Subject: Six-axis arm for 200 kg tools

Hello,

We supply robot arms to builders of spot-welding and handling lines, who put them in their own cells. We need a floor-mounted six-axis arm for heavy tools, 1,500 a year, without its control cabinet.

It must carry 200 kg, centred up to 200 mm in front of the tool face and 200 mm off its axis. Axis speeds, from floor to tool, are 90, 85, 90, 125, 125 and 200°/s. The wrist centre must reach 2.4 m from the turning axis, all the way round with no dead angle, and repeat to ±0.2 mm. Cells run 4,000 hours a year for seven years.

Our customers' hoists limit the arm to 1,500 kg. It must ship in one piece, no more than 2.0 m high. There is dust, spatter and hosing down, so the wrist must meet IP65. ISO 10218-1 applies. The three main axes need mechanical stops that hold a full-speed, fully loaded overrun, even if something is replaced afterwards.

These interfaces are fixed:
- Tool: ISO 9409-1-160-6-M10.
- Floor plate: eight M24 bolts on a 910 mm circle, 13.5° either side of each diagonal, and two 20 mm pins on the same circle, 4.5° off the diagonals.
- Cabinet: six 400 V servo drives. Its floor cables end in rectangular connectors, size 48B for the motors and 10B for signals.
- Tool supply: three hoses, 10 mm outside, 8 bar, brought to the upper arm.

The arm should cost us no more than €30,000. It will be built by a heavy-machinery works with its own foundry. Tooling for the whole arm is capped at €350,000. Their deburring drum takes pieces up to 300 mm long and 300 mm wide, and anything larger is done by hand.

Could you send us a design?

Regards,
Purchasing, robot arms

## Design

**What 200 kg asks of each axis**

The load weighs 1,962 N. I choose 350 mm from the turning axis A1 to the shoulder A2, a 1,250 mm link and a 1,100 mm arm whose wrist axis lies 55 mm below the elbow A3. That reaches 2,701 mm. At the required 2.4 m the elbow is still bent by about 59°, so the arm works clear of its stretched position.

The tool face stands 230 mm from the wrist centre. With the arm stretched and the wrist bent so that the load lies farthest out, it is 2.826 m from A2 and asks 5,540 N m. The arm's own weight brings this to about 10,000 N m. At A3 the load asks 1,962 × 1.576 = 3,090 N m, or about 3,800 with arm and wrist. A4 and A5 see 1,962 × 0.474 = 930 N m plus a little own weight, and A6 sees 390.

**Holding up the shoulder**

A motor alone would need 10,000 / (231 × 0.86) = 50 N m continuously, more than twice what the elbow needs. A counterweight 0.6 m behind A2 would need 6,600 / (9.81 × 0.6) = 1,120 kg, which breaks the mass limit. I use springs.

Three nested coil springs, about 100 N/mm together, sit in a drum that swings on the column. They pull a pin on the link, 175 mm from A2. With the link upright the line of pull passes through A2, so the springs do nothing. With the link level they pull 39 kN on a lever of 170 mm, which is 6,600 N m. The most left to the drive anywhere in its range is about 4,900 N m, by estimate. If that holds, A2 can share the 26 N m motor of A3, which serves the price.

**Six drives from three kinds of motor**

| Axis | Motor, ratio | Rated N m | Motor at full speed |
|---|---|---|---|
| A1 | 28 N m, 195 | 4,400 | 2,925 rpm |
| A2 | 26 N m, 231 | 5,160 | 3,273 rpm |
| A3 | 26 N m, 211 | 4,400 | 3,165 rpm |
| A4 | 11 N m, 150 | 1,350 | 3,125 rpm |
| A5 | 11 N m, 150 | 1,300 | 3,125 rpm |
| A6 | 11 N m, 95 | 800 | 3,167 rpm |

The ratings allow for 14 to 24% lost in the gearing. Repeatability calls for cycloidal reducers. They are rated 4,900, 5,400, 4,400, 1,600, 1,600 and 1,000 N m, and their own main bearings carry the joints, helped by a second bearing at A5. The link can therefore hold the arm from one side, which lets the arm fold past it.

**Turning all round with cables inside**

A motor on the A1 axis would block the middle, and the cables would have to wind round the outside. I set it 140 mm aside and drive the reducer through a 21:91 spur pair. A tube with a 62 mm bore then carries twelve motor cables, an earth lead and the three tool hoses. A 1.8 m loop in the base takes ±185°, about 100° a metre.

A fixed stop would cost A1 part of its circle. Instead, a lug on the column pushes a sliding block along a trough in the base, up to a buffer at either end.

**Stopping an overrun**

On A1 the load alone carries ½ × 200 × (3.18 × 1.57)² = 2,490 J, and the whole arm about 4,500 J. Rubber of that capacity would be bulky. I use steel crush buffers that fold at 80 kN. The 90 mm one takes 80 × 0.65 × 90 = 4,680 J. A2 has 80 mm buffers and A3 has 40 mm ones. They are replaced after a crash.

**Keeping the wrist light and dry**

Three 11 kg motors at the wrist would add about 460 N m to A3, counting the balance they give behind the elbow. That would leave 3% of its rating. I put them on the arm's rear face, where they drive three concentric shafts. The middle motor drives directly and the outer two through toothed belts. The wrist plugs onto the shafts' splines, and no wire crosses it.

Inside the wrist, bevel gears and two more belts carry A5 and A6 across. A peak of 27 N m pulls nearly 890 N on a 24-tooth pulley, so each span is set to 460 N and the slack side stays taut. Graded shims set 0.08 mm of bevel backlash. Before the reducer's own share, A6 keeps about 0.6 arcmin of lost motion, or 0.05 mm at 300 mm from its axis. Lip seals, an O-ring and liquid gasket close the two oil rooms. They have no vents, because they also work upside down.

**Iron near the floor, aluminium beyond the elbow**

Base, column and link are ductile iron, for stiffness. Halfway along the link about 7,000 N m bends a hollow section of roughly 205 × 256 mm with 11 mm walls, for a stress of some 10 to 15 MPa. Deflection governs there, not strength. The arm, wrist body and swivel housing are A356 aluminium, because their mass loads both A2 and A3.

At 1,500 a year all of these are sand cast. Steel dies for pieces this large would use up the tooling budget, and welding the column from plate would cost hours on every arm. Sand allows cored hollow shapes but asks for 3 mm of stock on machined faces. Sheet covers and most plates are laser cut. Shafts are turned and splined, and hardened where needles or seals run on them. Small plates are kept within 300 mm where possible, so that the drum deburrs them.

Motors, reducers, bearings, belts, bevel gears and buffers are bought. The reducers are made to our order.

**Cables and hoses beyond the column**

The elbow and wrist cables run inside the link and arch over A3 in a free length of 0.8 m. The tool hoses follow in an outer conduit under a steel duct, and end at a plate beside the arm. Two boxes behind the base hold the cabinet connectors, and one also holds the resolver board.

**Building and servicing**

The A1 reducer goes onto the base, then the column, cable tube, shroud and A1 motor. The counterbalance is closed in a press, and jacking screws through its rear plate hold the springs until the rod is pinned to the link. Arm, shafts and motors follow. The wrist is built on a bench and plugged on. The front half of the shroud comes off to reach the A1 stop. Gauge cartridges restore each axis's zero after a repair.

**Check against the brief**

- Load: holding torque met on five axes. On A2 it is to be tested, because the estimated 4,900 of 5,160 N m leaves only 5%. The sum has to be redone with weighed parts, and a miss needs a larger drive. The castings and the reducers' bearings under load are to be tested.
- Speeds: the ratios allow them, as tabled, within 3,000 rpm on A1 and 3,300 on the others. Full speed under full load is to be tested: at 3,300 rpm a 6.6 kW motor gives 6,600 / 346 = 19 N m continuously, not 26. That holds about 3,800 of the 4,900 N m on A2 and 3,200 of the 3,800 on A3. The motors' effective load over a working cycle has to be worked out first; if it is too high, they must be larger.
- Reach: met, 2,701 mm for 2,400. All-round work: met, ±185°.
- Repeatability ±0.2 mm: to be tested.
- Life of 28,000 hours: to be tested. The outer bevel-shaft bearings are estimated at 15,000 hours at constant full speed and 45,000 at a third of it. That allows a mean speed of 15,000 / 28,000 = 54% of full. The customers' cycle has to be asked for, and the life of reducers, belts and cables worked out from it.
- Mass: met, about 1,339 of 1,500 kg by my group-by-group sum. The first arm must be weighed.
- Shipping height: met, about 1.65 m of the 2.0 allowed, with the link folded back to -148°. Upright, the elbow axis alone would stand at 2.0 m.
- IP65 wrist: to be tested.
- ISO 10218-1: not met until the overrun stops are, as it asks for stops that hold at rated load and full speed. The rest is to be assessed with the cabinet.
- Overrun stops: not met. The A1 buffer has only about 4% in hand, and on none of the three axes is the buffer enough if the drive keeps pushing at its peak. That push takes 36, 62 and 60 of the 80 kN on A1, A2 and A3. It leaves the A1 buffer 44 × 0.65 × 90 = 2,570 J for the arm's 4,500, so at this length it would have to fold at 113 kN or more. Before release, the force and length of all three buffers have to be worked out, and then the strength of the lugs, blocks and mountings that meet them. The model still has the smaller buffers and the parts sized for them.
- Tool, floor and cabinet interfaces, and three hoses: met, with six M10 on 160 mm, eight 25 mm holes on 910 mm, 48B and 10B sockets and 10 mm hoses. The couplings are rated 10 bar. Only the fit of the floor pins is open: their 20 mm holes are drawn drilled and must be reamed.
- €30,000 and the tooling cap: not costed. Bought units, castings and patterns still have to be priced. Shared motors, the springs and sand casting serve them.

Weak spots: the column's bridge, the link's horn and the wrist body may hide shrinkage voids, so first castings must be sectioned. The springs work at up to 80% of their fatigue limit, by estimate. The drum's outer pivot gives about 0.2 mm more than the inner one, which the rod's guide must absorb.

design.py (build123d, millimetres) builds the pieces and their assembly, and ends with product, the parts list, where each made piece names the folder of its shop programs. Its other words: bodies: what moves as one, the first standing still; joins: how the copies of a body hold; joints: a tree, each at 0 in the pose drawn; stops: copies that meet at the end of a range; loops: pins that close a linkage; couples: gears, screws, belts and cables; followers: pushed along until they touch; springs: their two ends; cables: drawn only; order: each copy with the way it comes from, and how far; show: about six seconds of the product at work; stands: false if it is held, hung or bolted down; mounted: what a wall, door or bench holds; pushed: stays until it is moved on; yearly: how many are made in a year; spec: the ratings, loads, sizes and flows of such a product; drives: what moves each axis; tools: tool points with their payload. Part 1 of 5:

FILE: design.py
"""Six-axis heavy-payload robot arm with an in-line wrist and a spring counterbalance, folded for shipping."""

import math
from collections import namedtuple
from functools import cache

from build123d import *


# ---------------------------------------------------------------- axes and pose
SHOULDER_X, SHOULDER_Z = 350, 750  # A2 from A1 and from the floor
LINK_LENGTH = 1250  # A2 to A3
ARM_LENGTH, ARM_DROP = 1100, 55  # A3 to the wrist centre, and A4 below A3
FLANGE_REACH = 230  # wrist centre to the tool face
POSE_A2, POSE_A3, POSE_A5 = -148, 149, 70
RANGE_A1, RANGE_A2, RANGE_A3 = (-185, 185), (-148, 0), (-119, 155)  # A2 works to -146, and folds 2 further for shipping
RANGE_A4, RANGE_A5, RANGE_A6 = (-350, 350), (-125, 125), (-350, 350)
OVERRUN = 1  # the buffers of A1, A2, A3 and A5 are met so far beyond the controller's limits
STOPS_A1, STOPS_A2, STOPS_A3, STOPS_A5 = ((low - OVERRUN, high + OVERRUN) for low, high in (RANGE_A1, RANGE_A2, RANGE_A3, RANGE_A5))
ZERO_A2, ZERO_A3 = -90, 90  # where their gauges read; the other axes are zeroed at 0
PAYLOAD = 200

STOCK = 3  # on the machined faces of castings; their small inside fillets are left out
LEAD = 0.8  # lead-in chamfer of seats
THROUGH = 0.5  # past the far face of an open bore
PLAY, PILOT_PLAY = 0.04, 0.2  # off a spigot's diameter, and off a large pilot's
TIGHT, RING_TIGHT, PIVOT_TIGHT = 0.04, 0.01, 0.02  # on the diameter: a bush, cup or tube, a ball bearing's ring or a dowel, a pivot
RING_PLAY = 0.02  # off an outer ring that slides into its seat
PITCH = {3: 0.5, 4: 0.7, 5: 0.8, 6: 1, 8: 1.25, 10: 1.5, 12: 1.75, 16: 2, 20: 2.5, 30: 2}
TAP_DRILL = {4: 3.3, 5: 4.2, 6: 5, 8: 6.8, 10: 8.5, 12: 10.2, 16: 14, 20: 17.5, 30: 28}
CLEAR = {3: 3.4, 4: 4.5, 5: 5.5, 6: 6.6, 8: 9, 10: 11, 12: 13.5, 16: 17.5}
HEAD = {3: (5.5, 2.5), 4: (7, 3), 5: (8.5, 4), 6: (10, 5), 8: (13, 6), 10: (16, 8), 12: (18, 10), 16: (24, 14)}  # ISO 4762: head, key
CORD, GLAND_WIDTH, GLAND_DEPTH, FUNNEL, FUNNEL_ANGLE = 3, 4, 2.3, 1, 30  # O-rings are squeezed 23% and fill their grooves to 77%

# ---------------------------------------------------------------- features
Ring = namedtuple("Ring", "count circle m start", defaults=(0,))  # a ring of screws
Seat = namedtuple("Seat", "floor shape height core lead", defaults=(0, False))  # a milled face or pocket; shape: a diameter or corners
Holes = namedtuple("Holes", "face spots d depth kind sink fine", defaults=("drill", None, 0))  # kind: drill, point, spot face, dowel, ream, ream through, tap, tap through; fine: a fine pitch
Groove = namedtuple("Groove", "floor d width bore")  # a circlip's groove, in a bore or on a shaft of that size
Gland = namedtuple("Gland", "floor shape")  # an O-ring's groove round an outline, which is the groove's floor
Funnel = namedtuple("Funnel", "face shape")  # the lead-in of a pocket that an O-ring slides into
Turned = namedtuple("Turned", "outside inside", defaults=(None,))  # (diameter, z) outlines, z rising
Shaft = namedtuple("Shaft", "turned splines clips")  # splines: (size, from, to); clips: (size, lower face)


def polar(r, angle):
    return r * math.cos(math.radians(angle)), r * math.sin(math.radians(angle))


def spots(ring):
    return [polar(ring.circle / 2, ring.start + 360 * k / ring.count) for k in range(ring.count)]


def facing(way, x=0, y=0, z=0):
    """A plane through the point that looks along an axis."""
    normal = Vector(*((1 if way[0] == "+" else -1) * (way[1] == a) for a in "XYZ"))
    return Plane((x, y, z), (0, normal.X, 0) if way[1] == "X" else (1, 0, 0), normal)


def radial(r, angle, z):
    return Plane((*polar(r, angle), z), (0, 0, 1), (*polar(1, angle), 0))


def spoke(angle, y, r, x=0, z=0):
    """A plane that looks outward from a sideways axis; its x is the product's y."""
    u, v = polar(1, angle)
    return Plane((x + r * u, y, z + r * v), (0, 1, 0), (u, 0, v))


def stop_frame(angle, y, x=0, z=0):
    """About a sideways axis: x points outward at the angle, z toward -y."""
    return Plane((x, y, z), (polar(1, angle)[0], 0, polar(1, angle)[1]), (0, -1, 0))


def outline(corners):
    """A closed wire through corners (x, y) or (x, y, radius)."""
    ends = []
    for k, (x, y, *r) in enumerate(corners):
        here = Vector(x, y)
        back, on = ((Vector(*corners[j % len(corners)][:2]) - here).normalized() for j in (k - 1, k + 1))
        half = math.radians(back.get_angle(on)) / 2
        r = r[0] if r else 0
        ends.append((here + back * (r / math.tan(half)), here + (back + on).normalized() * (r / math.sin(half) - r), here + on * (r / math.tan(half))) if r else (here,))
    edges = []
    for a, b in zip(ends, ends[1:] + ends[:1]):
        edges += [Edge.make_three_point_arc(*a)] if len(a) == 3 else []
        edges += [Edge.make_line(a[-1], b[0])] if (a[-1] - b[0]).length > 1e-6 else []
    return Wire(edges)


def box(x0, x1, y0, y1, r=0):
    return [(x0, y0, r), (x1, y0, r), (x1, y1, r), (x0, y1, r)]


def prism(plane, shape, z0, z1):
    """A diameter or an outline, drawn out along the plane's normal."""
    wire = outline(shape) if isinstance(shape, list) else Wire.make_circle(shape / 2)
    return Solid.extrude(plane.offset(z0) * Face(wire), plane.z_dir * (z1 - z0))


def spun(plane, points):
    """An outline of (diameter, z) or (diameter, z, corner radius), revolved about the plane's normal."""
    section = Plane.XZ * Face(outline([(d / 2, *rest) for d, *rest in points]))
    return Solid.revolve(section, 360, Axis.Z).moved(plane.location)


def swelling(face, shape, height):
    """A cast pad or rib with this top, whose flanks run out into the wall so far below it."""
    rims = [face.offset(-depth * height) * outline(shape).offset_2d(grow * height) for depth, grow in ((0.15, 0.2), (0.5, 0.35), (0.85, 0.6), (1.05, 1.1))]
    return Solid.make_loft([face * outline(shape), *rims], ruled=True)


def stepped(z, *steps, bore=False, edge=0.5):
    """The outline of steps (diameter, end) from z on, every outer corner chamfered."""
    cut, points = 2 * edge * (1 if bore else -1), []
    for k, (d, end) in enumerate(steps):
        free = [not 0 <= j < len(steps) or (steps[j][0] - d) * cut > abs(cut) ** 2 for j in (k - 1, k + 1)]
        points += [(d + cut, z), (d, z + edge)] if free[0] else [(d, z)]
        points += [(d, end - edge), (d + cut, end)] if free[1] else [(d, end)]
        z = end
    return points


def section_of(turned):
    inside = turned.inside or [(0, turned.outside[0][1]), (0, turned.outside[-1][1])]
    return Plane.XZ * Face(outline([(d / 2, z) for d, z in turned.outside + inside[::-1]]))


def pitch_of(holes):
    return holes.fine or PITCH[holes.d]


def tap_drill(holes):
    return holes.d - holes.fine if holes.fine else TAP_DRILL[holes.d]


def tap_drill_depth(holes):
    return holes.depth + (3 * pitch_of(holes) if holes.kind == "tap" else 0)


def cutters(features):
    """What seats, holes and grooves take away."""
    for f in features:
        if isinstance(f, Seat) and f.lead:
            yield [spun(f.floor, [(0, 0), (f.shape, 0), (f.shape, f.height - LEAD), (f.shape + 2 * LEAD, f.height), (0, f.height)])]
        elif isinstance(f, Seat):
            yield [prism(f.floor, f.shape, 0, f.height)]
        elif isinstance(f, Groove):
            yield [prism(f.floor, f.d, 0, f.width)]
        elif isinstance(f, Gland):
            yield [Solid.extrude(f.floor * Face(outline(f.shape).offset_2d(2 * GLAND_DEPTH), [outline(f.shape)]), f.floor.z_dir * GLAND_WIDTH)]
        elif isinstance(f, Funnel):
            depth = FUNNEL / math.tan(math.radians(FUNNEL_ANGLE))
            yield [Solid.extrude_taper(f.face.offset(-depth) * Face(outline(f.shape)), f.face.z_dir * depth, -FUNNEL_ANGLE)]
        else:
            mouth = [(0, 0), (f.sink[0], 0), (f.sink[0], -f.sink[1]), (f.d, -f.sink[1])] if f.sink else [(0, 0), (f.d, 0)]
            core, deep = (tap_drill(f), tap_drill_depth(f)) if f.kind == "tap" else (f.d, f.depth)
            tip = [(core, -f.depth), (core, -deep), (0, -deep - 0.3 * core * (core < 25))] if f.kind == "tap" else [(0, -deep - 0.3 * core * (f.kind in ("point", "dowel")))]
            hole = spun(f.face, mouth + [(f.d, -f.depth)] + tip)
            yield [hole.moved(Pos(f.face.x_dir * x + f.face.y_dir * y)) for x, y in f.spots]


def machine(features):
    if features:
        add([tool for tools in cutters(features) for tool in tools], mode=Mode.SUBTRACT, clean=False)


def tapped(face, ring, depth, kind="tap"):
    return Holes(face, spots(ring), ring.m, depth, kind)


def drilled(face, ring, depth, sunk=0):
    return Holes(face, spots(ring), CLEAR[ring.m], depth, "drill", (HEAD[ring.m][0] + 2, sunk) if sunk else None)


def threads_of(features):
    ends = lambda f, x, y: (list(f.face.from_local_coords((x, y, z))) for z in (-f.sink[1] if f.sink else 0, -f.depth))
    return [{"male": False, "d": f.d, "pitch": pitch_of(f), **dict(zip(("from", "to"), ends(f, *spot)))}
            for f in features if isinstance(f, Holes) and "tap" in f.kind for spot in f.spots]


def thread(male, d, pitch, start, end):
    return {"male": male, "d": d, "pitch": pitch, "from": list(start), "to": list(end)}


def turned_piece(turned, features=()):
    with BuildPart() as piece:
        revolve(section_of(turned), Axis.Z)
        machine(features)
    return piece.part


# Involute splines, centred on their flanks; a tooth points along +x. They have the 25 degrees and the full depth of the gear hob, not the 30 of DIN 5480
SPLINE_MODULE, SPLINE_ANGLE, RUN_OUT = 0.6, 25, 8  # RUN_OUT: the neck that the hob needs behind a spline
# Off the teeth of a shaft; the play of a hub that slides; how tight gears and pulleys are pressed on. Hubs come in classes, and are paired with their shafts
SPLINE_THINNED, SPLINE_PLAY, SPLINE_TIGHT = 0.02, 0.02, 0.01
spline_tip, spline_neck = lambda d: d - 0.2, lambda d: d - 3.2
involute = lambda angle: math.tan(angle) - angle


def spline_teeth(d):
    """The number of teeth, and their shift in modules."""
    teeth, rest = divmod(round(spline_tip(d) / SPLINE_MODULE - 2, 6), 1)
    return int(teeth), round(rest / 2, 3)


def spline_outline(d, hub=False, play=0):
    (teeth, shift), m, pressure = spline_teeth(d), SPLINE_MODULE, math.radians(SPLINE_ANGLE)
    r, thickness = m * teeth / 2, m * (math.pi / 2 + 2 * shift * math.tan(pressure)) - SPLINE_THINNED + play
    half = lambda at: math.degrees(thickness / 2 / r + involute(pressure) - involute(math.acos(r * math.cos(pressure) / at)))
    root = r + m * (shift - 1.25)
    flank = [(at, half(at)) for at in [root + 0.4 * m] * (not hub) + [d / 2 - 1.4 * m, d / 2]]
    if not hub:
        flank.insert(0, (root, 180 / teeth - math.degrees(m * (math.pi / 4 - 1.25 * math.tan(pressure)) / r)))
    return [polar(at, a + 360 * k / teeth) for k in range(teeth) for at, a in [(at, -a) for at, a in flank] + flank[::-1]]


def spline_bore(d, z0, z1, play=SPLINE_PLAY):
    return prism(Plane.XY, spline_outline(d, True, play), z0, z1)


def shaft_grooves(shaft):
    return [Groove(facing("+Z", z=z - 0.05), SHAFT_CLIPS[d][0], SHAFT_CLIPS[d][1] + 0.1, d) for d, z in shaft.clips]


def splined_shaft(shaft):
    with BuildPart() as piece:
        revolve(section_of(shaft.turned), Axis.Z)
        add([spun(g.floor, box(g.d, g.bore + 2, 0, g.width)) for g in shaft_grooves(shaft)], mode=Mode.SUBTRACT)
        for d, z0, z1 in shaft.splines:
            add(prism(Plane.XY, d + 2, z0, z1) - prism(Plane.XY, spline_outline(d), z0, z1), mode=Mode.SUBTRACT, clean=False)
    return piece.part


# ---------------------------------------------------------------- bought drive units
# Servomotors: the flange's face is z = 0, the shaft points to -z, the sockets stand on the +x side. The shaft is sealed, and its shoulder
# stands proud of the spigot
Plug = namedtuple("Plug", "thread d length rating")
MAIN_PLUG, POWER_PLUG, SIGNAL_PLUG = Plug(40, 46, 72, "6 pins, 630 V 70 A"), Plug(23, 30, 62, "6 pins, 630 V 30 A"), Plug(23, 27, 52, "12 pins, 160 V 7 A")
Servo = namedtuple("Servo", "side pilot screws flange body length shaft shaft_length key aim plug")
MAIN_MOTOR = Servo(190, 180, Ring(4, 215, 12, 45), 18, 180, 225, 28, 58, 8, "-Y", MAIN_PLUG)
A1_MOTOR = MAIN_MOTOR._replace(length=300)
WRIST_MOTOR = Servo(142, 130, Ring(4, 165, 10, 45), 14, 140, 208, 32, 64, 10, "-Z", POWER_PLUG)
MOTOR_CAP, MOTOR_KNOB, MOTOR_SPIGOT, MOTOR_SHOULDER = 45, (36, 18), 4, 6
SOCKET_L, SOCKET_OUT = 12, 24  # round connectors
INNER_D, MIDDLE_D, OUTER_D, CROSS_D = 17, 30, 50, 20  # the three concentric shafts, and the bevel shafts
HOLLOW_DEPTH, SHAFT_END = 24, Holes(facing("-Z", z=-WRIST_MOTOR.shaft_length), [(0, 0)], 10, 22, "tap")

# Cycloidal reducers: the output's face is z = 0, the case lies below it. Case: steps (diameter, upper z) from its back.
# They are built to the robot maker's order, and come filled and sealed
Reducer = namedtuple("Reducer", "back case flange_ring heads output output_ring grip sleeve bore bearing ratio play", defaults=(PILOT_PLAY,))
A1_GEAR = Reducer(-145, ((400, -130), (490, -90), (420, -8)), Ring(20, 456, 16, 9), -90, 350, Ring(10, 300, 16, 17), 66, (128, -135, 10), 74, 18, 45)
A2_GEAR = Reducer(-112, ((300, -100), (380, -70), (330, -8)), Ring(24, 355, 12, 7.5), -70, 250, Ring(12, 196, 16, 15), 66, (50, -120, -20), 28, 16, 231)
A3_GEAR = Reducer(-106, ((230, -94), (292, -64), (240, -8)), Ring(16, 268, 10, 11.25), -64, 204, Ring(12, 164, 16, 15), 0, (40, -281, -40), 28, 10, 211)
A4_GEAR = Reducer(-172, ((180, -148), (234, -74), (194, -4)), Ring(12, 212, 10, 15), -74, 150, Ring(12, 112, 10, 15), 62, (62, -170, -100), OUTER_D, 12, 150)
A5_GEAR = Reducer(-74, ((180, -48), (224, -34), (176, -8)), Ring(16, 202, 8, 11.25), -48, 140, Ring(12, 110, 10, 15), 42, (32, -66, -10), CROSS_D, 11, 150, PLAY)  # in line with a second bearing
A6_GEAR = Reducer(-74, ((132, -66), (190, -8)), Ring(12, 160, 8, 15), -18, 116, Ring(10, 80, 10, 18), 0, (32, -98, -30), CROSS_D, 9, 95)
A1_SEAL = 270  # the bore of an O-ring in the face of A1's output, inside its screws
RUN = 0.1  # between the moving parts of a bought unit
DOWEL_D, DOWEL_L, DOWEL_OUT, DOWEL_SLIDE = 8, 20, 8, 1  # the pilot centres each case and each output, and one dowel in a radial slot clocks it

# Zeroing: the feeler pin of a gauge cartridge on one link drops into a notch on the next. Gap: from the cartridge's seat to that link
GAUGE_GAP, SHORT_GAP, FITTING_M, FITTING_DEPTH, NOTCH_D = 44, 14, 12, 14, 6
A1_GAUGE_AT, A3_GAUGE_AT, A5_GAUGE_AT = (204, -50), (114, 150), (103, 0)  # radius and angle
A4_NOTCH, A6_NOTCH = radial(97, 90, 17), radial(100, 180, 6)  # on the rims of the wrist adapter and of the tool flange

Bearing = namedtuple("Bearing", "name bore outer width slides", defaults=(False,))  # slides: its outer ring is not pressed in
B_TOE, B_CROSS = Bearing("cylindrical roller bearing NJ204 E", 20, 47, 14), Bearing("double-row angular contact ball bearing 3304-2RS", 20, 52, 22.2)
B_HOLLOW, B_TRANSFER = Bearing("needle roller bearing NA4906", 30, 47, 17), Bearing("cylindrical roller bearing NUP207 E", 35, 72, 17)
B_NOSE = Bearing("ball bearing 6001", 12, 28, 8, True)  # it is pressed onto its stub on the bench; the load stands still on its outer ring, which slides into the wrist body
B_STUB, B_GUIDE = Bearing("double-row angular contact ball bearing 3206", 30, 62, 23.8), Bearing("ball bearing 61806-2RS", 30, 42, 7)
B_REAR, B_SWIVEL = Bearing("ball bearing 61910-2RS", 50, 72, 12), Bearing("ball bearing 61914", 70, 100, 16)
B_FRONT = B_REAR._replace(slides=True)  # it sits between circlips on the outer shaft, and floats in the arm, which grows more than the shaft as they warm
B_PIVOT = Bearing("maintenance-free spherical plain bearing GE40 UK-2RS, hard chrome on PTFE", 40, 62, 28)
B_INNER, B_MIDDLE = Bearing("drawn cup needle bearing HK1712, greased", 17, 23, 12), Bearing("drawn cup needle bearing HK3020-2RS", 30, 37, 20)
B_CENTRE, B_THRUST = Bearing("drawn cup needle bearing HK2016", 20, 26, 16), Bearing("axial needle bearing AXK1730 with two washers", 17, 30, 4)
Seal = namedtuple("Seal", "bore outer width")  # rotary shaft seals
S_TUBE, S_STUB, S_CROSS, S_TRANSFER, S_SWIVEL = Seal(70, 85, 8), Seal(35, 52, 7), Seal(30, 47, 7), Seal(45, 72, 8), Seal(80, 100, 10)
S_INNER, S_CENTRE = Seal(17, 23, 3), Seal(20, 26, 4)
CLIPS = {47: (49.5, 1.75), 52: (55, 2), 62: (65, 2), 72: (75, 2.5)}  # DIN 472: groove diameter and thickness by bore
SHAFT_CLIPS = {20: (19, 1.2), 30: (28.6, 1.5), 35: (33, 1.5), 50: (47, 2)}  # DIN 471, by shaft
# A mitre gear lies between two shims, from a set of 0.5 to 1.5 in steps of 0.05: the one behind it sets the backlash, and the one at its toe fills the room up to the circlip.
# With two meshes and four sliding splines A6 has 0.6 arcmin of lost motion, 0.05 at 300 off its axis
SHIM, SHIMS, SHIM_LAND = 1, {20: 28, 30: 36}, 2
BEVEL_MODULE, BEVEL_TEETH, BEVEL_BACKLASH, BEVEL_TOE, BEVEL_HEEL, BEVEL_BACK = 2.5, 24, 0.08, 23, 32.5, 42  # mitre gears, from their apex
HUB_SCREW = (5, 6)  # holds the A1 pinion against the motor's shoulder
# HTD 8M belts. The peak of 27 N m pulls 890 N on the wrist's 24 teeth, whose belts are set to 460 N a span, and 670 N on the rear 32, which are set to 350 N
BELT_PITCH, BELT_WIDTH, BELT_BACK, PULLEY_WIDTH, PULLEY_FLANGE = 8, 20, 1.5, 22, 1.5
WRIST_TEETH, REAR_TEETH = 24, 32
ROLLER_THROW, ROLLER_POST, BELT_SPARE = 4, 16, 2  # a toothed roller on an eccentric, inside a side belt and as large as its pulleys, takes up what it is longer than its straight way
# The crush buffers of A1 to A3 fold at 80 kN, more than any drive's peak puts on them, over 65% of their length, and are replaced after a crash.
# Each is long enough to stop arm, rotor and payload from full speed at full reach, but only if the drive no longer pushes
Buffer = namedtuple("Buffer", "d height m stud")
A1_BUFFER, A2_BUFFER, A3_BUFFER, SMALL_BUFFER = *[Buffer(45, height, 10, 10) for height in (90, 80, 40)], Buffer(25, 10, 6, 8)
CRUSH_KN, CRUSH_STROKE = 80, 0.65
PLUG_M, PLUG_PITCH, PLUG_LENGTH, PLUG_SEAT = 12, 1.5, 12, 22  # screw plugs DIN 908


def octagon(across, diagonal):
    side = diagonal / math.sqrt(2) - across / 2
    return [(x * a - y * b, x * b + y * a) for a, b in ((1, 0), (0, 1), (-1, 0), (0, -1)) for x, y in ((across / 2, -side), (across / 2, side))]


def sockets(motor):
    """Where the power plug and the signal plug bear."""
    x, z = motor.body / 2 + SOCKET_OUT, motor.length - MOTOR_CAP
    if motor.aim == "-Z":
        return facing("-Z", x, 22, z - 30), facing("-Z", x, -22, z + 5)
    return facing("-Y", x, 24, z - 62), facing("-Y", x, 10, z + 18)


def motor_inside(motor):
    """The stator's diameter and its ends."""
    return motor.body - 26, motor.flange + 14, motor.length - MOTOR_CAP - 40


@cache
def make_motor_housing(motor):
    half, cap = motor.side / 2, motor.length - MOTOR_CAP
    waist = motor.screws.circle - HEAD[motor.screws.m][0] - 6 - 4 * (motor == WRIST_MOTOR)
    stator, front, _ = motor_inside(motor)
    with BuildPart() as housing:
        add(prism(Plane.XY, box(-half, half, -half, half), 0, motor.flange))
        add(prism(Plane.XY, motor.screws.circle + 29, 0, motor.flange), mode=Mode.INTERSECT)
        add(prism(Plane.XY, motor.pilot - PILOT_PLAY, -MOTOR_SPIGOT, 0))
        add(prism(Plane.XY, octagon(motor.body, waist), motor.flange, cap))
        add(prism(Plane.XY, [(x, y, 30) for x, y in octagon(motor.body - 6, waist - 4)], cap, motor.length))
        fillet(housing.edges().group_by(Axis.Z)[-1], 8)
        add(spun(facing("+Z", z=motor.length), [(0, 0), (MOTOR_KNOB[0], 0), (MOTOR_KNOB[0], MOTOR_KNOB[1], 5), (0, MOTOR_KNOB[1])]))
        for socket, plug in zip(sockets(motor), (motor.plug, SIGNAL_PLUG)):
            half = plug.thread / 2 + 1.5
            add(prism(socket, box(-SOCKET_OUT - 9, half, -half, half, 3), -28, 0))
            add(prism(socket, plug.thread, 0, SOCKET_L))
        add(spun(Plane.XY, [(0, -5), (motor.shaft + 7 + RUN, -5), (motor.shaft + 7 + RUN, front - 6), (stator - 10, front - 6), (stator - 10, front), (stator, front),
                            (stator, cap - 6), (70, cap - 6), (70, motor.length - 8), (0, motor.length - 8)]), mode=Mode.SUBTRACT)
        if motor == WRIST_MOTOR:  # slots, for the belts' tension
            r = CLEAR[motor.screws.m] / 2
            add([prism(facing("+Z", x, y), box(-r, r, -r - MOTOR_SLIDE, r + MOTOR_SLIDE, r), 0, motor.flange) for x, y in spots(motor.screws)], mode=Mode.SUBTRACT)
        else:
            machine([drilled(facing("+Z", z=motor.flange), motor.screws, motor.flange)])
    return housing.part


@cache
def make_motor_stator(motor):
    stator, front, rear = motor_inside(motor)
    with BuildPart() as pack:
        add(spun(Plane.XY, [(0.6 * stator + 1, front), (stator, front), (stator, rear), (0.6 * stator + 1, rear)]))
        with BuildSketch(Plane.XY.offset(front)), PolarLocations(0.38 * stator, 12):
            Rectangle(0.12 * stator, 0.07 * stator)
        extrude(amount=rear - front, mode=Mode.SUBTRACT)
    return pack.part


@cache
def make_motor_rotor(motor, hollow=False):
    """With a keyed shaft end, or hollow and splined for the inner shaft."""
    stator, front, rear = motor_inside(motor)
    inside = (motor.shaft + 7, front), (0.6 * stator, rear), (motor.shaft, motor.length - 12)
    with BuildPart() as rotor:
        if hollow:
            revolve(section_of(Turned(stepped(-MOTOR_SPIGOT, *inside))), Axis.Z)
            add(spline_bore(INNER_D, -MOTOR_SPIGOT, HOLLOW_DEPTH), mode=Mode.SUBTRACT)
        else:
            revolve(section_of(Turned(stepped(-motor.shaft_length, (motor.shaft, -MOTOR_SHOULDER), *inside))), Axis.Z)
            add(prism(facing("+X", motor.shaft / 2), box(-motor.key / 2, motor.key / 2, 3 - motor.shaft_length, -MOTOR_SHOULDER - 3, motor.key / 2), -4, 3))
            machine([SHAFT_END] * (motor == WRIST_MOTOR))
    return rotor.part


@cache
def make_motor_brake(motor):
    stator, _, rear = motor_inside(motor)
    return turned_piece(Turned(stepped(rear + 4, (stator - 30, rear + 14), (stator, rear + 34)), stepped(rear + 4, (motor.shaft + RUN, rear + 34), bore=True)))


@cache
def make_motor_resolver(motor):
    z = motor.length - MOTOR_CAP + 6
    return turned_piece(Turned(stepped(z, (70, z + 22)), stepped(z, (motor.shaft + 1, z + 22), bore=True)))


@cache
def make_plug(plug):
    bore, d, length, _ = plug
    with BuildPart() as shell:
        add(spun(Plane.XY, [(bore, 0), (d, 0), (d, 18), (d - 2, 19), (d - 2, length - 14), (0.75 * d, length - 10), (0.75 * d, length), (0, length), (0, SOCKET_L + 1), (bore, SOCKET_L + 1)]))
    return shell.part


def bearing_places(gear):
    """The lower faces of a reducer's two main bearings."""
    return gear.case[0][1] + 4 if gear.case[0][0] < gear.output + 2 * gear.bearing + 8 else gear.back + 14, gear.case[-1][1] - 9 - gear.bearing


def dowel_seat(face, spot):
    """Where a dowel is pressed in."""
    return Holes(face, [spot], DOWEL_D, DOWEL_L - DOWEL_OUT + 1, "dowel")


def dowel_slot(face, spot):
    """What slides over it: close across the radius, and free along it."""
    (x, y), r, depth = spot, (DOWEL_D + PLAY) / 2, DOWEL_OUT + 1
    return Seat(face.offset(-depth), box(x - r - DOWEL_SLIDE, x + r + DOWEL_SLIDE, y - r, y + r, r), depth)


def case_dowel(gear):
    return -gear.flange_ring.circle / 2, 0


def output_dowel(gear):
    return gear.output / 2 - 8 if gear == A6_GEAR else gear.output_ring.circle / 2, 0


def fitting_hole(face, through=0):
    """For a gauge cartridge; its core hole may go on through."""
    return [Holes(face, [(0, 0)], FITTING_M, FITTING_DEPTH + 1, "tap"), *[Holes(face, [(0, 0)], TAP_DRILL[FITTING_M], through)] * bool(through)]


def plug_hole(face, through=0):
    """For a screw plug: blind, or through a wall so thick."""
    return Holes(face, [(0, 0)], PLUG_M, through or PLUG_LENGTH + 2 * PLUG_PITCH, "tap through" if through else "tap", fine=PLUG_PITCH)


def plug_port(face, through, boss=PLUG_SEAT):
    """With a machined seat for the plug's sealing ring."""
    return [Seat(face, boss + 4, STOCK), plug_hole(face, through)]


def notch(face, spot=(0, 0)):
    return Holes(face, [spot], NOTCH_D, 0.5, "point")


def case_gauge(gear):
    """The seat of a wrist reducer's gauge cartridge."""
    return facing("-Z", *polar(*A5_GAUGE_AT), gear.heads) if gear == A5_GEAR else {A4_GEAR: A4_NOTCH, A6_GEAR: A6_NOTCH}[gear].offset(SHORT_GAP)


def case_holes(gear):
    flange = max(range(len(gear.case)), key=lambda k: gear.case[k][0])
    low, high, front = gear.case[flange - 1][1], gear.case[flange][1], facing("+Z", z=gear.case[-1][1])
    holes = [drilled(facing("+Z", z=high), gear.flange_ring, high - low, high - gear.heads if low < gear.heads < high else 0),
             dowel_slot(facing("+Z", z=high) if gear == A5_GEAR else facing("-Z", z=low), case_dowel(gear)),
             *[tapped(facing("-Z", z=gear.back), ring, 12) for ring in {A2_GEAR: [ADAPTER_RING], A5_GEAR: [CAP_RING]}.get(gear, [])]]
    if gear in (A4_GEAR, A5_GEAR, A6_GEAR):
        return holes + [Holes(case_gauge(gear), [(0, 0)], FITTING_M, high - low if gear == A5_GEAR else SHORT_GAP - 2, "tap through")]
    return holes + [notch(front, polar(r, angle)) for r, angle in {A1_GEAR: [A1_GAUGE_AT], A3_GEAR: [(A3_GAUGE_AT[0], A3_GAUGE_AT[1] + ZERO_A3)]}.get(gear, [])]


def output_holes(gear):
    dowel, back = dowel_slot(Plane.XY, output_dowel(gear)), gear.back + 6
    if not gear.grip:
        return [dowel, tapped(Plane.XY, gear.output_ring, 2 * gear.output_ring.m)]
    return [dowel, Holes(facing("-Z", z=back), [(x, -y) for x, y in spots(gear.output_ring)], CLEAR[gear.output_ring.m], -back, "drill", (HEAD[gear.output_ring.m][0] + 2, -back - gear.grip))]


@cache
def make_reducer_case(gear):
    front = gear.case[-1][1]
    with BuildPart() as case:
        revolve(section_of(Turned(stepped(gear.back, (gear.case[0][0] - gear.play, gear.case[0][1]), *gear.case[1:-1], (gear.case[-1][0] - gear.play, front), edge=1),
                                  [(gear.output + RUN, gear.back), (gear.output + RUN, front)])), Axis.Z)
        add([prism(Plane.XY, gear.output + 2 * gear.bearing, z, z + gear.bearing) for z in bearing_places(gear)], mode=Mode.SUBTRACT)
        add(prism(Plane.XY, gear.output + 14, front - 6, front), mode=Mode.SUBTRACT)
        if gear in (A4_GEAR, A6_GEAR):  # a lug holds the gauge over the rim that turns
            seat = case_gauge(gear)
            root = front - seat.origin.Z
            add([prism(seat, box(root - 22, 12, -12, 12, 6), 2 - SHORT_GAP, 0), prism(seat, box(root - 22, root - 2, -12, 12, 6), -SHORT_GAP - 8, -1)])
        machine(case_holes(gear))
    return case.part


def input_collar(gear, play=0):
    """The input's own bearing, which holds it in the output."""
    return prism(Plane.XY, gear.sleeve[0] + 12 + play, gear.back + 16 - play, gear.back + 26 + play)


@cache
def make_reducer_output(gear):
    d, _, top = gear.sleeve
    with BuildPart() as carrier:
        revolve(section_of(Turned(stepped(gear.back + 6, (gear.output - gear.play, 0), edge=1))), Axis.Z)
        add([prism(Plane.XY, d + RUN, gear.back, min(top + 1, 0)), input_collar(gear, RUN)], mode=Mode.SUBTRACT)
        if gear.grip:
            add(prism(Plane.XY, gear.bore + 6, gear.back, 0), mode=Mode.SUBTRACT)
        if gear == A1_GEAR:
            add(spun(Plane.XY, box(A1_SEAL + CORD - GLAND_WIDTH, A1_SEAL + CORD + GLAND_WIDTH, -GLAND_DEPTH, 0)), mode=Mode.SUBTRACT)
        machine(output_holes(gear))
    return carrier.part


def keyway(motor, z0, z1):
    return prism(Plane.XY, box(0, motor.shaft / 2 + 3.3, -motor.key / 2, motor.key / 2), z0, z1)


def input_holes(gear):
    return [tapped(facing("+Z", z=gear.sleeve[2]), WHEEL_RING, 16)] if gear == A1_GEAR else []


@cache
def make_reducer_input(gear):
    d, low, high = gear.sleeve
    with BuildPart() as sleeve:
        revolve(section_of(Turned(stepped(low, (d, high)))), Axis.Z)
        add(input_collar(gear))
        if gear in (A4_GEAR, A5_GEAR, A6_GEAR):
            add([spline_bore(gear.bore, low, high), spun(facing("+Z", z=low), [(0, 0), (gear.bore + 3, 0), (gear.bore - 2, 2.5), (0, 2.5)])], mode=Mode.SUBTRACT)
        else:
            add([prism(Plane.XY, gear.bore, low, high), *[keyway(MAIN_MOTOR, low, high)] * (gear != A1_GEAR)], mode=Mode.SUBTRACT)
        machine(input_holes(gear))
    return sleeve.part


def plain_ring(bore, outer, width, edge=0.5):
    return turned_piece(Turned(stepped(0, (outer, width), edge=edge), stepped(0, (bore, width), bore=True, edge=edge)))


@cache
def make_main_bearing(gear):
    return plain_ring(gear.output - gear.play + RUN, gear.output + 2 * gear.bearing, gear.bearing)


@cache
def make_output_seal(gear):
    """Lip seal, drawn free: its lip presses on the output, its rim into the case."""
    with BuildPart() as seal:
        add(spun(Plane.XY, [(gear.output + d, z) for d, z in ((-1.8, 1), (4, 0), (5, 4), (10, 4), (10, 0), (14.4, 0), (14.4, 6), (3, 6))]))
    return seal.part


def ring_fit(bearing):
    return PIVOT_TIGHT if bearing == B_PIVOT else RING_TIGHT


def ball_row(bearing, race, play=0):
    """The balls, as a ridge that holds a sliding outer ring in its inner ring's groove."""
    return [(race, bearing.width / 3 - play), (race - 2, bearing.width / 3 - play), (race - 2, 2 * bearing.width / 3 + play), (race, 2 * bearing.width / 3 + play)] if bearing.slides else []


@cache
def make_inner_ring(bearing):
    race, w = bearing.bore + 0.35 * (bearing.outer - bearing.bore), bearing.width
    outside = stepped(0, (race, w))
    return turned_piece(Turned(outside[:2] + ball_row(bearing, race, RUN / 2) + outside[2:], stepped(0, (bearing.bore - ring_fit(bearing), w), bore=True)))


@cache
def make_outer_ring(bearing):
    race = bearing.bore + 0.35 * (bearing.outer - bearing.bore) + RUN
    lip, w, fit = bearing.outer - 0.3 * (bearing.outer - bearing.bore), bearing.width, -RING_PLAY if bearing.slides else ring_fit(bearing)
    return turned_piece(Turned(stepped(0, (bearing.outer + fit, w)), [(lip, 0), (lip, 0.4), (race, 0.4), *ball_row(bearing, race), (race, w - 0.4), (lip, w - 0.4), (lip, w)]))


@cache
def make_needle_bearing(bearing):
    return plain_ring(bearing.bore + 0.05, bearing.outer + TIGHT, bearing.width)


@cache
def make_thrust_bearing():
    return plain_ring(B_THRUST.bore + 0.05, B_THRUST.outer, B_THRUST.width - 0.05)


@cache
def make_lip_seal(seal):
    """Drawn free: its lip presses on the shaft, its rim into the bore. It is open toward -z."""
    (d, outer, w), wall = seal, (seal.outer - seal.bore) / 4
    with BuildPart() as ring:
        add(spun(Plane.XY, [(d - 0.4, 0.25 * w), (d + wall, 0), (d + 1.6 * wall, 0.6 * w), (outer - wall, 0.6 * w), (outer - wall, 0), (outer + 0.2, 0), (outer + 0.2, w), (d + wall, w)]))
    return ring.part


@cache
def make_dowel():
    return turned_piece(Turned(stepped(DOWEL_OUT - DOWEL_L, (DOWEL_D + RING_TIGHT, DOWEL_OUT), edge=0.8)))


@cache
def make_buffer(buffer):
    """Rubber on a steel plate with a stud; the plate bears on z = 0."""
    with BuildPart() as stop:
        add(spun(Plane.XY, [(0, -buffer.stud), (buffer.m, -buffer.stud), (buffer.m, 0), (buffer.d, 0), (buffer.d, 2), (buffer.d - 2, buffer.height, 3), (0, buffer.height)]))
    return stop.part


@cache
def make_crush_buffer(buffer):
    """A beaded steel tube between two plates; the one with the stud bears on z = 0. Its inside is left out"""
    d, height, m, stud = buffer
    beads = [(d - depth, z + rise) for z in range(14, height - 10, 16) for depth, rise in ((1, -3), (4, 0), (1, 3))]
    with BuildPart() as stop:
        add(spun(Plane.XY, [(0, -stud), (m, -stud), (m, 0), (d, 0), (d, 4), (d - 1, 4), *beads, (d - 1, height - 4), (d, height - 4), (d, height, 1.5), (0, height)]))
    return stop.part


@cache
def make_o_ring(bore):
    with BuildPart() as ring:
        Torus((bore + CORD) / 2, CORD / 2)
    return ring.part


def buffer_hole(face, buffer):
    return Holes(face, [(0, 0)], buffer.m, buffer.stud + 2, "tap")


@cache
def make_circlip(bore):
    groove, thick = CLIPS[bore]
    with BuildPart() as clip:
        with BuildSketch():
            Circle(groove / 2)
            Circle(0.44 * bore, mode=Mode.SUBTRACT)
            with Locations((bore / 2, 0)):
                Rectangle(bore / 2, bore / 4, mode=Mode.SUBTRACT)
        extrude(amount=thick)
    return clip.part


def clip_groove(floor, bore):
    return Groove(floor, CLIPS[bore][0], CLIPS[bore][1] + 0.1, bore)


@cache
def make_shaft_clip(d):
    groove, thick = SHAFT_CLIPS[d]
    with BuildPart() as clip:
        with BuildSketch():
            with Locations((-0.02 * d, 0)):
                Circle(groove / 2 + 0.085 * d)
            Circle(groove / 2, mode=Mode.SUBTRACT)
            with Locations((groove / 2, 0)):
                Rectangle(d / 2, 2, mode=Mode.SUBTRACT)
        extrude(amount=thick)
    return clip.part


@cache
def make_screw(m, length):
    head, key = HEAD[m]
    with BuildPart() as screw:
        add(spun(Plane.XY, [(0, -length), (0.9 * m, -length), (m, 0.05 * m - length), (m, 0), (head, 0), (head, 0.9 * m), (head - 0.2 * m, m), (0, m)]))
        with BuildSketch(Plane.XY.offset(m)):
            RegularPolygon(key / 2, 6, major_radius=False)
        extrude(amount=-0.55 * m, mode=Mode.SUBTRACT)
    return screw.part


@cache
def make_set_screw(m, length):
    with BuildPart() as screw:
        add(spun(Plane.XY, [(0, -length), (m - 1.2, -length), (m, 0.6 - length), (m, 0), (0, 0)]))
        with BuildSketch():
            RegularPolygon(m / 4, 6, major_radius=False)
        extrude(amount=-0.39 * length, mode=Mode.SUBTRACT)
    return screw.part


def hub_hole(outside, bore, z):
    """For a hub's set screw, on the -x side."""
    return Holes(facing("-X", -outside / 2, 0, z), [(0, 0)], HUB_SCREW[0], (outside - bore) / 2 + 1, "tap through")


@cache
def make_mitre_gear(bore):
    """Straight bevel gear; its apex is the origin, and a tooth points along +x."""
    pitch_r, lean, pressure = BEVEL_MODULE * BEVEL_TEETH / 2, math.sqrt(0.5), math.radians(20)
    virtual, flank = pitch_r / lean, []
    for rise in (-1.25, -0.6, 0, 0.5, 1):
        h = rise * BEVEL_MODULE
        half = (math.pi * BEVEL_MODULE - BEVEL_BACKLASH) / 4 / virtual + involute(pressure) - involute(math.acos(min(1, virtual * math.cos(pressure) / (virtual + h))))
        flank.append(((pitch_r + h * lean) / (pitch_r - h * lean), math.degrees(half / lean)))
    tooth = [(r, -a) for r, a in flank] + flank[::-1]
    rim = lambda z: Wire.make_polygon([(*polar(r * z, a + 360 * k / BEVEL_TEETH), z) for k in range(BEVEL_TEETH) for r, a in tooth])
    with BuildPart() as gear:
        add(Solid.make_loft([rim(BEVEL_TOE - 3), rim(BEVEL_HEEL + 1)], ruled=True))
        add(spun(Plane.XY, [(0, BEVEL_TOE), (2 * BEVEL_TOE - 4, BEVEL_TOE), (2 * BEVEL_TOE + 1, BEVEL_TOE - 2.5), (4 * pitch_r - 2 * BEVEL_TOE + 5, BEVEL_TOE - 2.5),
                            (4 * pitch_r - 2 * BEVEL_HEEL, BEVEL_HEEL), (0, BEVEL_HEEL)]), mode=Mode.INTERSECT)
        add(spun(Plane.XY, [(0, BEVEL_HEEL), (bore + 12, BEVEL_HEEL), (bore + 12, BEVEL_BACK - 2), (bore + 8, BEVEL_BACK),
                            (bore + 0.6, BEVEL_BACK), (bore + 0.6, BEVEL_BACK - SHIM_LAND), (0, BEVEL_BACK - SHIM_LAND)]))
        add(prism(Plane.XY, SHIMS[bore] + 1, 0, BEVEL_TOE + SHIM), mode=Mode.SUBTRACT)
        add(spline_bore(bore, 0, BEVEL_BACK, -SPLINE_TIGHT), mode=Mode.SUBTRACT, clean=False)
    return gear.part


def pulley_radius(teeth):
    return teeth * BELT_PITCH / (2 * math.pi)


def pulley_rim(teeth):
    """A groove lies on +x."""
    r, groove = pulley_radius(teeth), ((-2.9, 0.7), (-1.7, 4.3), (1.7, 4.3), (2.9, 0.7))
    return [polar(r - depth, 360 * k / teeth + math.degrees(along / r)) for k in range(teeth) for along, depth in groove]


@cache
def make_pulley(teeth, bore, hub, flanged):
    """Pulley about z = 0, with a hub between two heights. Of each pair one has flanges; the other is plain, so that the belt slides onto it."""
    r, half = pulley_radius(teeth), PULLEY_WIDTH / 2
    with BuildPart() as pulley:
        add([prism(Plane.XY, pulley_rim(teeth), -half, half), prism(Plane.XY, bore + (16 if bore == WRIST_MOTOR.shaft else 7), *hub)])
        if flanged:
            add([prism(Plane.XY, 2 * r + 6, z, z + PULLEY_FLANGE) for z in (-half - PULLEY_FLANGE, half)])
        add([prism(Plane.XY, bore, *hub), keyway(WRIST_MOTOR, *hub)] if bore == WRIST_MOTOR.shaft else spline_bore(bore, *hub, -SPLINE_TIGHT), mode=Mode.SUBTRACT, clean=False)
    return pulley.part


def belt_way(wheels):
    """A belt's pitch line, clockwise round wheels (x, y, radius) of one size.
    For each wheel: the wheel, the heading in which the belt comes, the angle that it wraps, and the straight run after it."""
    runs = [(math.atan2(y1 - y0, x1 - x0), math.hypot(x1 - x0, y1 - y0)) for (x0, y0, _), (x1, y1, _) in zip(wheels, wheels[1:] + wheels[:1])]
    return [(wheel, come, (come - go) % math.tau, run) for wheel, (come, _), (go, run) in zip(wheels, runs[-1:] + runs, runs)]


def belt_length(wheels):
    return sum(r * wrap + run for (_, _, r), _, wrap, run in belt_way(wheels))


def belt_wheels(teeth, span, roller=None):
    """Two like pulleys at x = 0 and x = span; a roller at its x moves toward +y until the belt is taut."""
    r = pulley_radius(teeth)
    if roller is None:
        return [(0, 0, r), (span, 0, r)]
    ways = ([(0, 0, r), (roller, step / 10, r), (span, 0, r)] for step in range(10, 300))
    return next(wheels for wheels in ways if belt_length(wheels) >= 2 * span + teeth * BELT_PITCH + BELT_SPARE)


def belt_teeth(teeth, span, roller=None):
    """How far along the pitch line its teeth lie: one at the far side of each pulley; the free spans take up the difference."""
    length = belt_length(belt_wheels(teeth, span, roller))
    arc, count = teeth * BELT_PITCH / 4, round(length / BELT_PITCH)
    straight = 2 * arc + span
    return [start + k * BELT_PITCH + (side - n * BELT_PITCH) * min(max((k * BELT_PITCH - arc - 16) / (side - 2 * arc - 32), 0), 1)
            for start, side, n in ((arc, length - straight, count - count // 2), (arc + length - straight, straight, count // 2)) for k in range(n)]


def roller_turn(teeth, span, roller):
    """The angle at which a groove of the roller meets a tooth of the belt."""
    ((_, _, r), _, first, run), (_, come, wrap, _), _ = belt_way(belt_wheels(teeth, span, roller))
    start = r * first + run
    tooth = min(belt_teeth(teeth, span, roller), key=lambda s: abs(s - start - r * wrap / 2))
    return 90 + math.degrees(come - (tooth - start) / r)


@cache
def make_belt(teeth, span, roller=None):
    wheels = belt_wheels(teeth, span, roller)
    way, length = belt_way(wheels), belt_length(wheels)

    def point(s, depth):
        """So far along the pitch line, and so far inside it."""
        s %= length
        for (x, y, r), come, wrap, run in way:
            on_wheel = min(s, r * wrap)
            heading, ahead, s = come - on_wheel / r, s - on_wheel, s - r * wrap - run
            if s < 1e-6:
                return x - (r - depth) * math.sin(heading) + ahead * math.cos(heading), y + (r - depth) * math.cos(heading) + ahead * math.sin(heading)

    tooth = ((-2.7, 0.67), (-1.5, 4), (1.5, 4), (2.7, 0.67))
    back, s = [], 0
    for (_, _, r), _, wrap, run in way:
        ends = [point(s + r * wrap * k / 2, -BELT_BACK) for k in range(3)]
        s += r * wrap + run
        back += [Edge.make_three_point_arc(*ends), Edge.make_line(ends[2], point(s, -BELT_BACK))]
    with BuildPart() as belt:
        extrude(Face(Wire(back)), BELT_WIDTH / 2, both=True)
        add(prism(Plane.XY, [point(s + along, depth) for s in belt_teeth(teeth, span, roller) for along, depth in tooth], -BELT_WIDTH, BELT_WIDTH), mode=Mode.SUBTRACT)
    return belt.part


@cache
def make_roller_hub(height):
    """The eccentric stands on z = 0, and its roller runs at this height; its screw is off the middle, toward -x. A spanner turns its top."""
    top = height + PULLEY_WIDTH / 2
    with BuildPart() as hub:
        add([prism(facing("+Z", -ROLLER_THROW), ROLLER_POST, 0, top), prism(Plane.XY, 28, top - PULLEY_WIDTH - 2, top), prism(Plane.XY, 32, height - 4, height + 4)])
        add(prism(Plane.XY, [polar(13.8, 60 * k) for k in range(6)], top, top + 4))
        machine([Holes(facing("+Z", z=top + 4), [(-ROLLER_THROW, 0)], CLEAR[8], top + 4, "drill", (14, 12))])
    return hub.part


@cache
def make_roller():
    half, race = PULLEY_WIDTH / 2, 4 + RUN
    with BuildPart() as roller:
        add(prism(Plane.XY, pulley_rim(WRIST_TEETH), -half, half))
        add([prism(Plane.XY, 28 + RUN, -half, half), prism(Plane.XY, 32 + RUN, -race, race)], mode=Mode.SUBTRACT)
    return roller.part


@cache
def make_end_washer():
    return plain_ring(CLEAR[SHAFT_END.d], 44, 5)


CONDUIT_D, CLAMP_RISE, CLAMP_SCREWS, CLAMP_GRIP = 64, 36, [(-41, 0), (41, 0)], 48


@cache
def make_conduit_clamp(flat=False):
    """Saddle on z = 0; the conduit runs along y."""
    # A rib in the saddle catches the corrugations and takes the pull; rib and corrugations are left out
    top, hole = 2 * CLAMP_RISE + 4, CONDUIT_D / 2 + 0.5
    with BuildPart() as clamp:
        add(prism(Plane.XZ, [(-50, 0), (50, 0), (50, top, 4 if flat else 34), (-50, top, 4 if flat else 34)], -16, 16))
        add(prism(Plane.XZ, box(-hole, hole, -hole - 1, CLAMP_RISE + hole, hole), -16, 16), mode=Mode.SUBTRACT)
        machine([Holes(facing("+Z", z=top), CLAMP_SCREWS, CLEAR[8], top, "drill", None if flat else (14, top - CLAMP_GRIP))])
    return clamp.part


@cache
def make_gauge_cartridge(gap):
    """Its spring holds the feeler pin just clear of the next link; the zeroing probe, screwed on in place of the cap, pushes it out."""
    nose = [(0, 0.5 - gap), (3, 1.5 - gap), (3, 2 - gap), *[(8, 2 - gap), (8, 2 - FITTING_DEPTH)] * (gap > FITTING_DEPTH)]
    with BuildPart() as cartridge:
        add(spun(Plane.XY, [*nose, (FITTING_M, 2 - FITTING_DEPTH), (FITTING_M, 0), (16, 0), (16, 16, 2), (0, 16)]))
        with BuildSketch():
            RegularPolygon(9.5, 6, major_radius=False)
        extrude(amount=6)
    return cartridge.part


@cache
def make_washer(bore, outer, thickness):
    return turned_piece(Turned([(outer, 0), (outer, thickness)], [(bore, 0), (bore, thickness)]))

@cache
def make_flat_plug():
    with BuildPart() as plug:
        add(spun(Plane.XY, [(0, -PLUG_LENGTH), (PLUG_M, -PLUG_LENGTH), (PLUG_M, 0), (17, 0), (17, 3), (0, 3)]))
        with BuildSketch(Plane.XY.offset(3)):
            RegularPolygon(3, 6, major_radius=False)
        extrude(amount=-7, mode=Mode.SUBTRACT)
    return plug.part


# ---------------------------------------------------------------- base
FOOT_D, FOOT_FLAT, FOOT_REAR, FOOT_TOP, FOOT_WALL = 980, 440, -416, 100, 26
POCKET_FLOOR, POCKET_R, POCKET_HALF = 45, 424, 150
ANCHOR_R, ANCHOR_ANGLES, PIN_ANGLES = 455, (-13.5, 13.5), (-4.5, 4.5)  # eight M24 and the locating pins
A1_FACE = 345
A1_SEAT = A1_FACE + A1_GEAR.case[0][1]
# The shroud is a cone in two halves, which are screwed to a cast spigot through slots. The front one covers the stops of A1, and comes off forward
SHROUD_D, SHROUD_TOP_D, SHROUD_TOP, SHROUD_SHEET, SPIGOT_HEIGHT = 820, 750, 346, 2, 24
SHROUD_FOOT, SHROUD_SEAM, SHROUD_SLOT, SHROUD_PLAY = FOOT_TOP + 2, 2, 14, 0.15
SHROUD_SLOPE = math.atan2((SHROUD_D - SHROUD_TOP_D) / 2, SHROUD_TOP - FOOT_TOP)
shroud_r = lambda z: SHROUD_D / 2 - (z - FOOT_TOP) * math.tan(SHROUD_SLOPE)
shroud_spot = lambda angle, z: Plane((*polar(shroud_r(z), angle), z), (*polar(1, angle + 90), 0), (*polar(1, angle), math.tan(SHROUD_SLOPE))).offset(SHROUD_SHEET)
SHROUD_SCREW_Z, SHROUD_ANGLES = FOOT_TOP + 13, ((-85, 0, 85), (-85, -40, 40, 85))  # from the middle of the front half, and of the rear one
SHROUD_SCREWS = [shroud_spot(middle + a, SHROUD_SCREW_Z) for middle, angles in zip((0, 180), SHROUD_ANGLES) for a in angles]
BOX_Y, BOX_WIDTH, BOX_DEPTH, BOX_LOW, BOX_HIGH, BOX_WALL, LID_SHEET = 130, 244, 145, 14, 276, 8, 5
BOX_MID, BOX_PORT, BOX_PORT_Z = (BOX_LOW + BOX_HIGH) / 2, 50, 58
BOX_PLACES = [facing("-X", FOOT_REAR, y, BOX_MID) for y in (-BOX_Y, BOX_Y)]  # data, motors
BOX_FIXING = [(x, 33 - BOX_MID) for x in (-70, 70)]
# The harness is held by a clamp under the cone and by the grommet on top of the cable tube. The loop between them is 1.8 m long, and twists 100 degrees a metre
LOOP_ANGLE, LOOP_R, HOSE_ANGLE, HOSE_R, HOSE_Z, HOSE_PORT_D = 110, 300, 222, 325, 215, 32
LOOP_PAD = Plane((*polar(LOOP_R, LOOP_ANGLE), 108), (*polar(1, LOOP_ANGLE), 0), (0, 0, -1))
# A1 turns more than once round, so a lug under the column pushes a drag stop along a trough, up to one of two buffers
# The lug bears 39 above the buffer's axis. The stop's long foot takes this couple, 3100 N m at the buffer's 80 kN, into the trough's floor and two keepers, with 40 kN
DRAG_R, DRAG_WIDTH, DRAG_LENGTH, DRAG_HEIGHT, DRAG_LUG = 306, 46, 32, 97, 50  # DRAG_LUG: how far past the middle the lug's face ends
DRAG_FOOT_WIDTH, DRAG_FOOT_LENGTH, DRAG_FOOT, DRAG_PLAY = 66, 88, 18, 0.3
DRAG_REBATE = (3, 5)  # at the foot's corners, which so clear the trough's round ones until the buffer is crushed
TROUGH_FLOOR, TROUGH_TOP, TROUGH_WALL, TROUGH_END_WALL, DRAG_TRAVEL = 244, 314, 22, 32, DRAG_LUG + DRAG_LENGTH / 2
TROUGH_END, KEEPER_Z = DRAG_TRAVEL + DRAG_LENGTH / 2 + A1_BUFFER.height, TROUGH_FLOOR + DRAG_FOOT + DRAG_PLAY
KEEPER_THICK, KEEPER_HALF, KEEPER_X = 12, 96, (DRAG_FOOT_WIDTH + TROUGH_WALL) / 2
KEEPER_SCREWS = [(KEEPER_X, y) for y in range(-80, 81, 40)]
KEEPER_SHAPE, KEEPER_HOLES = box(DRAG_WIDTH / 2 + 1, KEEPER_X + TROUGH_WALL / 2, -KEEPER_HALF, KEEPER_HALF, 3), Holes(facing("+Z", z=KEEPER_THICK), KEEPER_SCREWS, CLEAR[10], KEEPER_THICK)
KEEPERS = [Plane((DRAG_R, 0, KEEPER_Z), (side, 0, 0)) for side in (-1, 1)]
DRAG_Y = 3 - DRAG_TRAVEL  # it lies where the last run to the minus end has left it
trough = lambda grow, half, r: box(DRAG_R - DRAG_FOOT_WIDTH / 2 - grow, DRAG_R + DRAG_FOOT_WIDTH / 2 + grow, -half, half, r)
A1_BUFFERS = [facing(way, DRAG_R, side * TROUGH_END, TROUGH_TOP - A1_BUFFER.d / 2 - 0.5) for way, side in (("+Y", -1), ("-Y", 1))]


def foot_pocket(angle, grow=0):
    return Plane((0, 0, POCKET_FLOOR), (*polar(1, angle), 0)), [(POCKET_R - grow, 0, 400), (POCKET_R - 22 - grow, POCKET_HALF + grow, 14), (520, POCKET_HALF + 45 + grow, 14),
                                                                (520, -POCKET_HALF - 45 - grow, 14), (POCKET_R - 22 - grow, -POCKET_HALF - grow, 14)]


BASE_SEATS = [
    Seat(facing("+Z", z=A1_SEAT), A1_GEAR.case[1][0] + 8, STOCK, 380),
    Seat(facing("+Z", z=A1_SEAT - 34), A1_GEAR.case[0][0], 34, 380, True),
    Seat(facing("+Z", z=KEEPER_Z), trough(TROUGH_WALL + 12, KEEPER_HALF + 4, 11), STOCK),
    Seat(facing("+Z", z=TROUGH_FLOOR), trough(DRAG_PLAY, TROUGH_END, 10.2), TROUGH_TOP - TROUGH_FLOOR),
]
FOOT_SEATS = [Seat(*foot_pocket(a, -1), STOCK) for a in range(45, 360, 90)]
BASE_CUTS = [Seat(facing("-Z"), FOOT_D + 10, STOCK, 2 * (POCKET_R - FOOT_WALL) - 30), *BASE_SEATS, *FOOT_SEATS]
BASE_HOLES = [
    tapped(facing("+Z", z=A1_SEAT), A1_GEAR.flange_ring, 26),
    dowel_seat(facing("+Z", z=A1_SEAT), case_dowel(A1_GEAR)),
    *[Holes(facing("+Z", z=POCKET_FLOOR), [polar(ANCHOR_R, a + b) for a in range(45, 360, 90) for b in angles], d, POCKET_FLOOR) for d, angles in ((25, ANCHOR_ANGLES), (20, PIN_ANGLES))],
    *[Holes(face.offset(-SHROUD_SHEET), [(0, 0)], 6, 12, "tap") for face in SHROUD_SCREWS],
    *[Holes(face, BOX_FIXING, 8, 14, "tap") for face in BOX_PLACES],
    Holes(LOOP_PAD, CLAMP_SCREWS, 8, 14, "tap"),
    *[Holes(face.offset(-TROUGH_END_WALL).reverse(), [(0, 0)], A1_BUFFER.m, TROUGH_END_WALL, "tap through") for face in A1_BUFFERS],
    *[Holes(face, KEEPER_SCREWS, 10, 20, "tap") for face in KEEPERS],
]


@cache
def base_casting():
    flats = lambda inset: prism(Plane.XY, box(FOOT_REAR + inset, FOOT_FLAT + 20 - inset, inset - FOOT_FLAT, FOOT_FLAT - inset), -STOCK, A1_FACE)
    with BuildPart() as room:
        add(spun(Plane.XY, [(0, -STOCK), (FOOT_D - 2 * FOOT_WALL - 8, -STOCK), (FOOT_D - 2 * FOOT_WALL - 12, 48, 12), (835, 78, 20), (752, 96, 30), (540, A1_SEAT - 32, 30),
                            (470, A1_SEAT - 42, 30), (394, A1_SEAT - 32), (394, A1_FACE), (0, A1_FACE)]))
        add(flats(FOOT_WALL), mode=Mode.INTERSECT)
        add([prism(*foot_pocket(a, FOOT_WALL - 6), -POCKET_FLOOR - STOCK, FOOT_TOP) for a in range(45, 360, 90)], mode=Mode.SUBTRACT)
    under_shroud = lambda z, gap: (2 * (shroud_r(z) - gap), z)
    with BuildPart() as guide:  # the trough, on four legs
        add(prism(Plane.XY, trough(TROUGH_WALL, TROUGH_END + TROUGH_END_WALL, 4), FOOT_TOP + 20, TROUGH_TOP))
        add(spun(Plane.XY, [(0, FOOT_TOP), under_shroud(FOOT_TOP, 4), under_shroud(TROUGH_TOP, 4), (0, TROUGH_TOP)]), mode=Mode.INTERSECT)
        add(prism(Plane.YZ, box(STOCK - TROUGH_END, TROUGH_END - STOCK, KEEPER_Z + STOCK, A1_FACE + 20, 45), 0, FOOT_D), mode=Mode.SUBTRACT)  # leaves gussets on the end walls
        add(prism(Plane.XY, trough(-STOCK, TROUGH_END - STOCK, 8), TROUGH_FLOOR + STOCK, TROUGH_TOP), mode=Mode.SUBTRACT)
        add([prism(Plane.YZ, box(y - 52, y + 52, FOOT_TOP, TROUGH_FLOOR - 18, 14), DRAG_R - DRAG_FOOT_WIDTH / 2, FOOT_D) for y in (-122, 0, 122)], mode=Mode.SUBTRACT)
    with BuildPart() as casting:
        add(spun(Plane.XY, [(0, -STOCK), (FOOT_D, -STOCK), (FOOT_D - 4, 62, 25), (850, FOOT_TOP, 10), under_shroud(FOOT_TOP, SHROUD_PLAY), (*under_shroud(FOOT_TOP + SPIGOT_HEIGHT, SHROUD_PLAY), 3),
                            (756, FOOT_TOP + SPIGOT_HEIGHT, 20), (540, A1_SEAT - 8, 20), (A1_GEAR.case[1][0] + 4, A1_SEAT + STOCK), (0, A1_SEAT + STOCK)]))
        add(flats(0), mode=Mode.INTERSECT)
        add(guide.part)
        add(room.part, mode=Mode.SUBTRACT)
        add(prism(LOOP_PAD, box(-52, 52, -18, 18, 10), -90, 0) & spun(Plane.XY, [(0, FOOT_TOP), (780, FOOT_TOP), (520, A1_SEAT - 12), (0, A1_SEAT - 12)]))
        add(prism(facing("+Z", *polar(HOSE_R, HOSE_ANGLE)), BOX_PORT, FOOT_TOP, HOSE_Z), mode=Mode.SUBTRACT)
        for a in range(45, 360, 90):
            add(prism(*foot_pocket(a), STOCK, FOOT_TOP - POCKET_FLOOR + 1), mode=Mode.SUBTRACT)
        add([prism(face.shift_origin(face.from_local_coords((0, BOX_PORT_Z - BOX_MID))), BOX_PORT, -70, 1) for face in BOX_PLACES], mode=Mode.SUBTRACT)  # cable ports
    return casting.part


def machined(casting, features):
    with BuildPart() as piece:
        add(casting)
        machine(features)
    return piece.part


@cache
def make_base():
    return machined(base_casting(), BASE_CUTS + BASE_HOLES)


DRAG_BLOCK = box(-DRAG_FOOT_WIDTH / 2, DRAG_FOOT_WIDTH / 2, -DRAG_FOOT_LENGTH / 2, DRAG_FOOT_LENGTH / 2)
DRAG_CUTS = [  # from each side: half of the two notches that leave the horn standing, the ledge for a keeper, and the foot's rebates
    cut for way in ("+X", "-X") for cut in (
        *[Seat(facing(way), box(y, y + DRAG_FOOT_LENGTH / 2, DRAG_FOOT, DRAG_HEIGHT + 10, 8.2), DRAG_FOOT_WIDTH / 2)
          for y in (DRAG_LENGTH / 2, -(DRAG_LENGTH + DRAG_FOOT_LENGTH) / 2)],
        Seat(facing(way).offset(DRAG_WIDTH / 2), box(-DRAG_LENGTH, DRAG_LENGTH, DRAG_FOOT, DRAG_HEIGHT + 10, 8.2), (DRAG_FOOT_WIDTH - DRAG_WIDTH) / 2),
        *[Seat(facing(way).offset(DRAG_FOOT_WIDTH / 2 - DRAG_REBATE[0]), box(y - 10, y + 10, -10, DRAG_FOOT + 10, 8.2), DRAG_REBATE[0])
          for y in (side * (DRAG_FOOT_LENGTH / 2 - DRAG_REBATE[1] + 10) for side in (-1, 1))])]


@cache
def make_drag_stop():
    return machined(prism(Plane.XY, DRAG_BLOCK, 0, DRAG_HEIGHT), DRAG_CUTS)


@cache
def make_keeper():
    return machined(prism(Plane.XY, KEEPER_SHAPE, 0, KEEPER_THICK), [KEEPER_HOLES])


SHROUD_HALF = 90 - math.degrees(SHROUD_SEAM / SHROUD_D)
SHROUD_SLOT_SHAPE = box(-SHROUD_SLOT / 2, SHROUD_SLOT / 2, -CLEAR[6] / 2, CLEAR[6] / 2, CLEAR[6] / 2)
HOSE_PORT = shroud_spot(HOSE_ANGLE, HOSE_Z)


@cache
def make_shroud(rear=False):
    """One half; its middle lies on +x."""
    foot = shroud_spot(-SHROUD_HALF, SHROUD_FOOT)
    section = Plane(foot.origin, -foot.z_dir, foot.x_dir)
    with BuildPart() as half:
        revolve(section * Face(outline(box(0, SHROUD_SHEET, 0, (SHROUD_TOP - SHROUD_FOOT) / math.cos(SHROUD_SLOPE)))), Axis.Z, 2 * SHROUD_HALF)
        add([prism(shroud_spot(a, SHROUD_SCREW_Z), SHROUD_SLOT_SHAPE, -2 * SHROUD_SHEET, 1) for a in SHROUD_ANGLES[rear]], mode=Mode.SUBTRACT)
        if rear:
            add(prism(shroud_spot(HOSE_ANGLE - 180, HOSE_Z), HOSE_PORT_D, -2 * SHROUD_SHEET, 1), mode=Mode.SUBTRACT)
    return half.part


# Connector boxes: the floor lies on z = 0, the lid on z = BOX_DEPTH
BOX_HALF = BOX_WIDTH / 2, (BOX_HIGH - BOX_LOW) / 2
LID_SCREWS = [(sx * (BOX_HALF[0] - 13), sy * (BOX_HALF[1] - 13)) for sx in (-1, 1) for sy in (-1, 1)]
BOARD_SIZE, BOARD_Y, BOARD_THICK, STANDOFF = (200, 144), 30, 1.6, 20
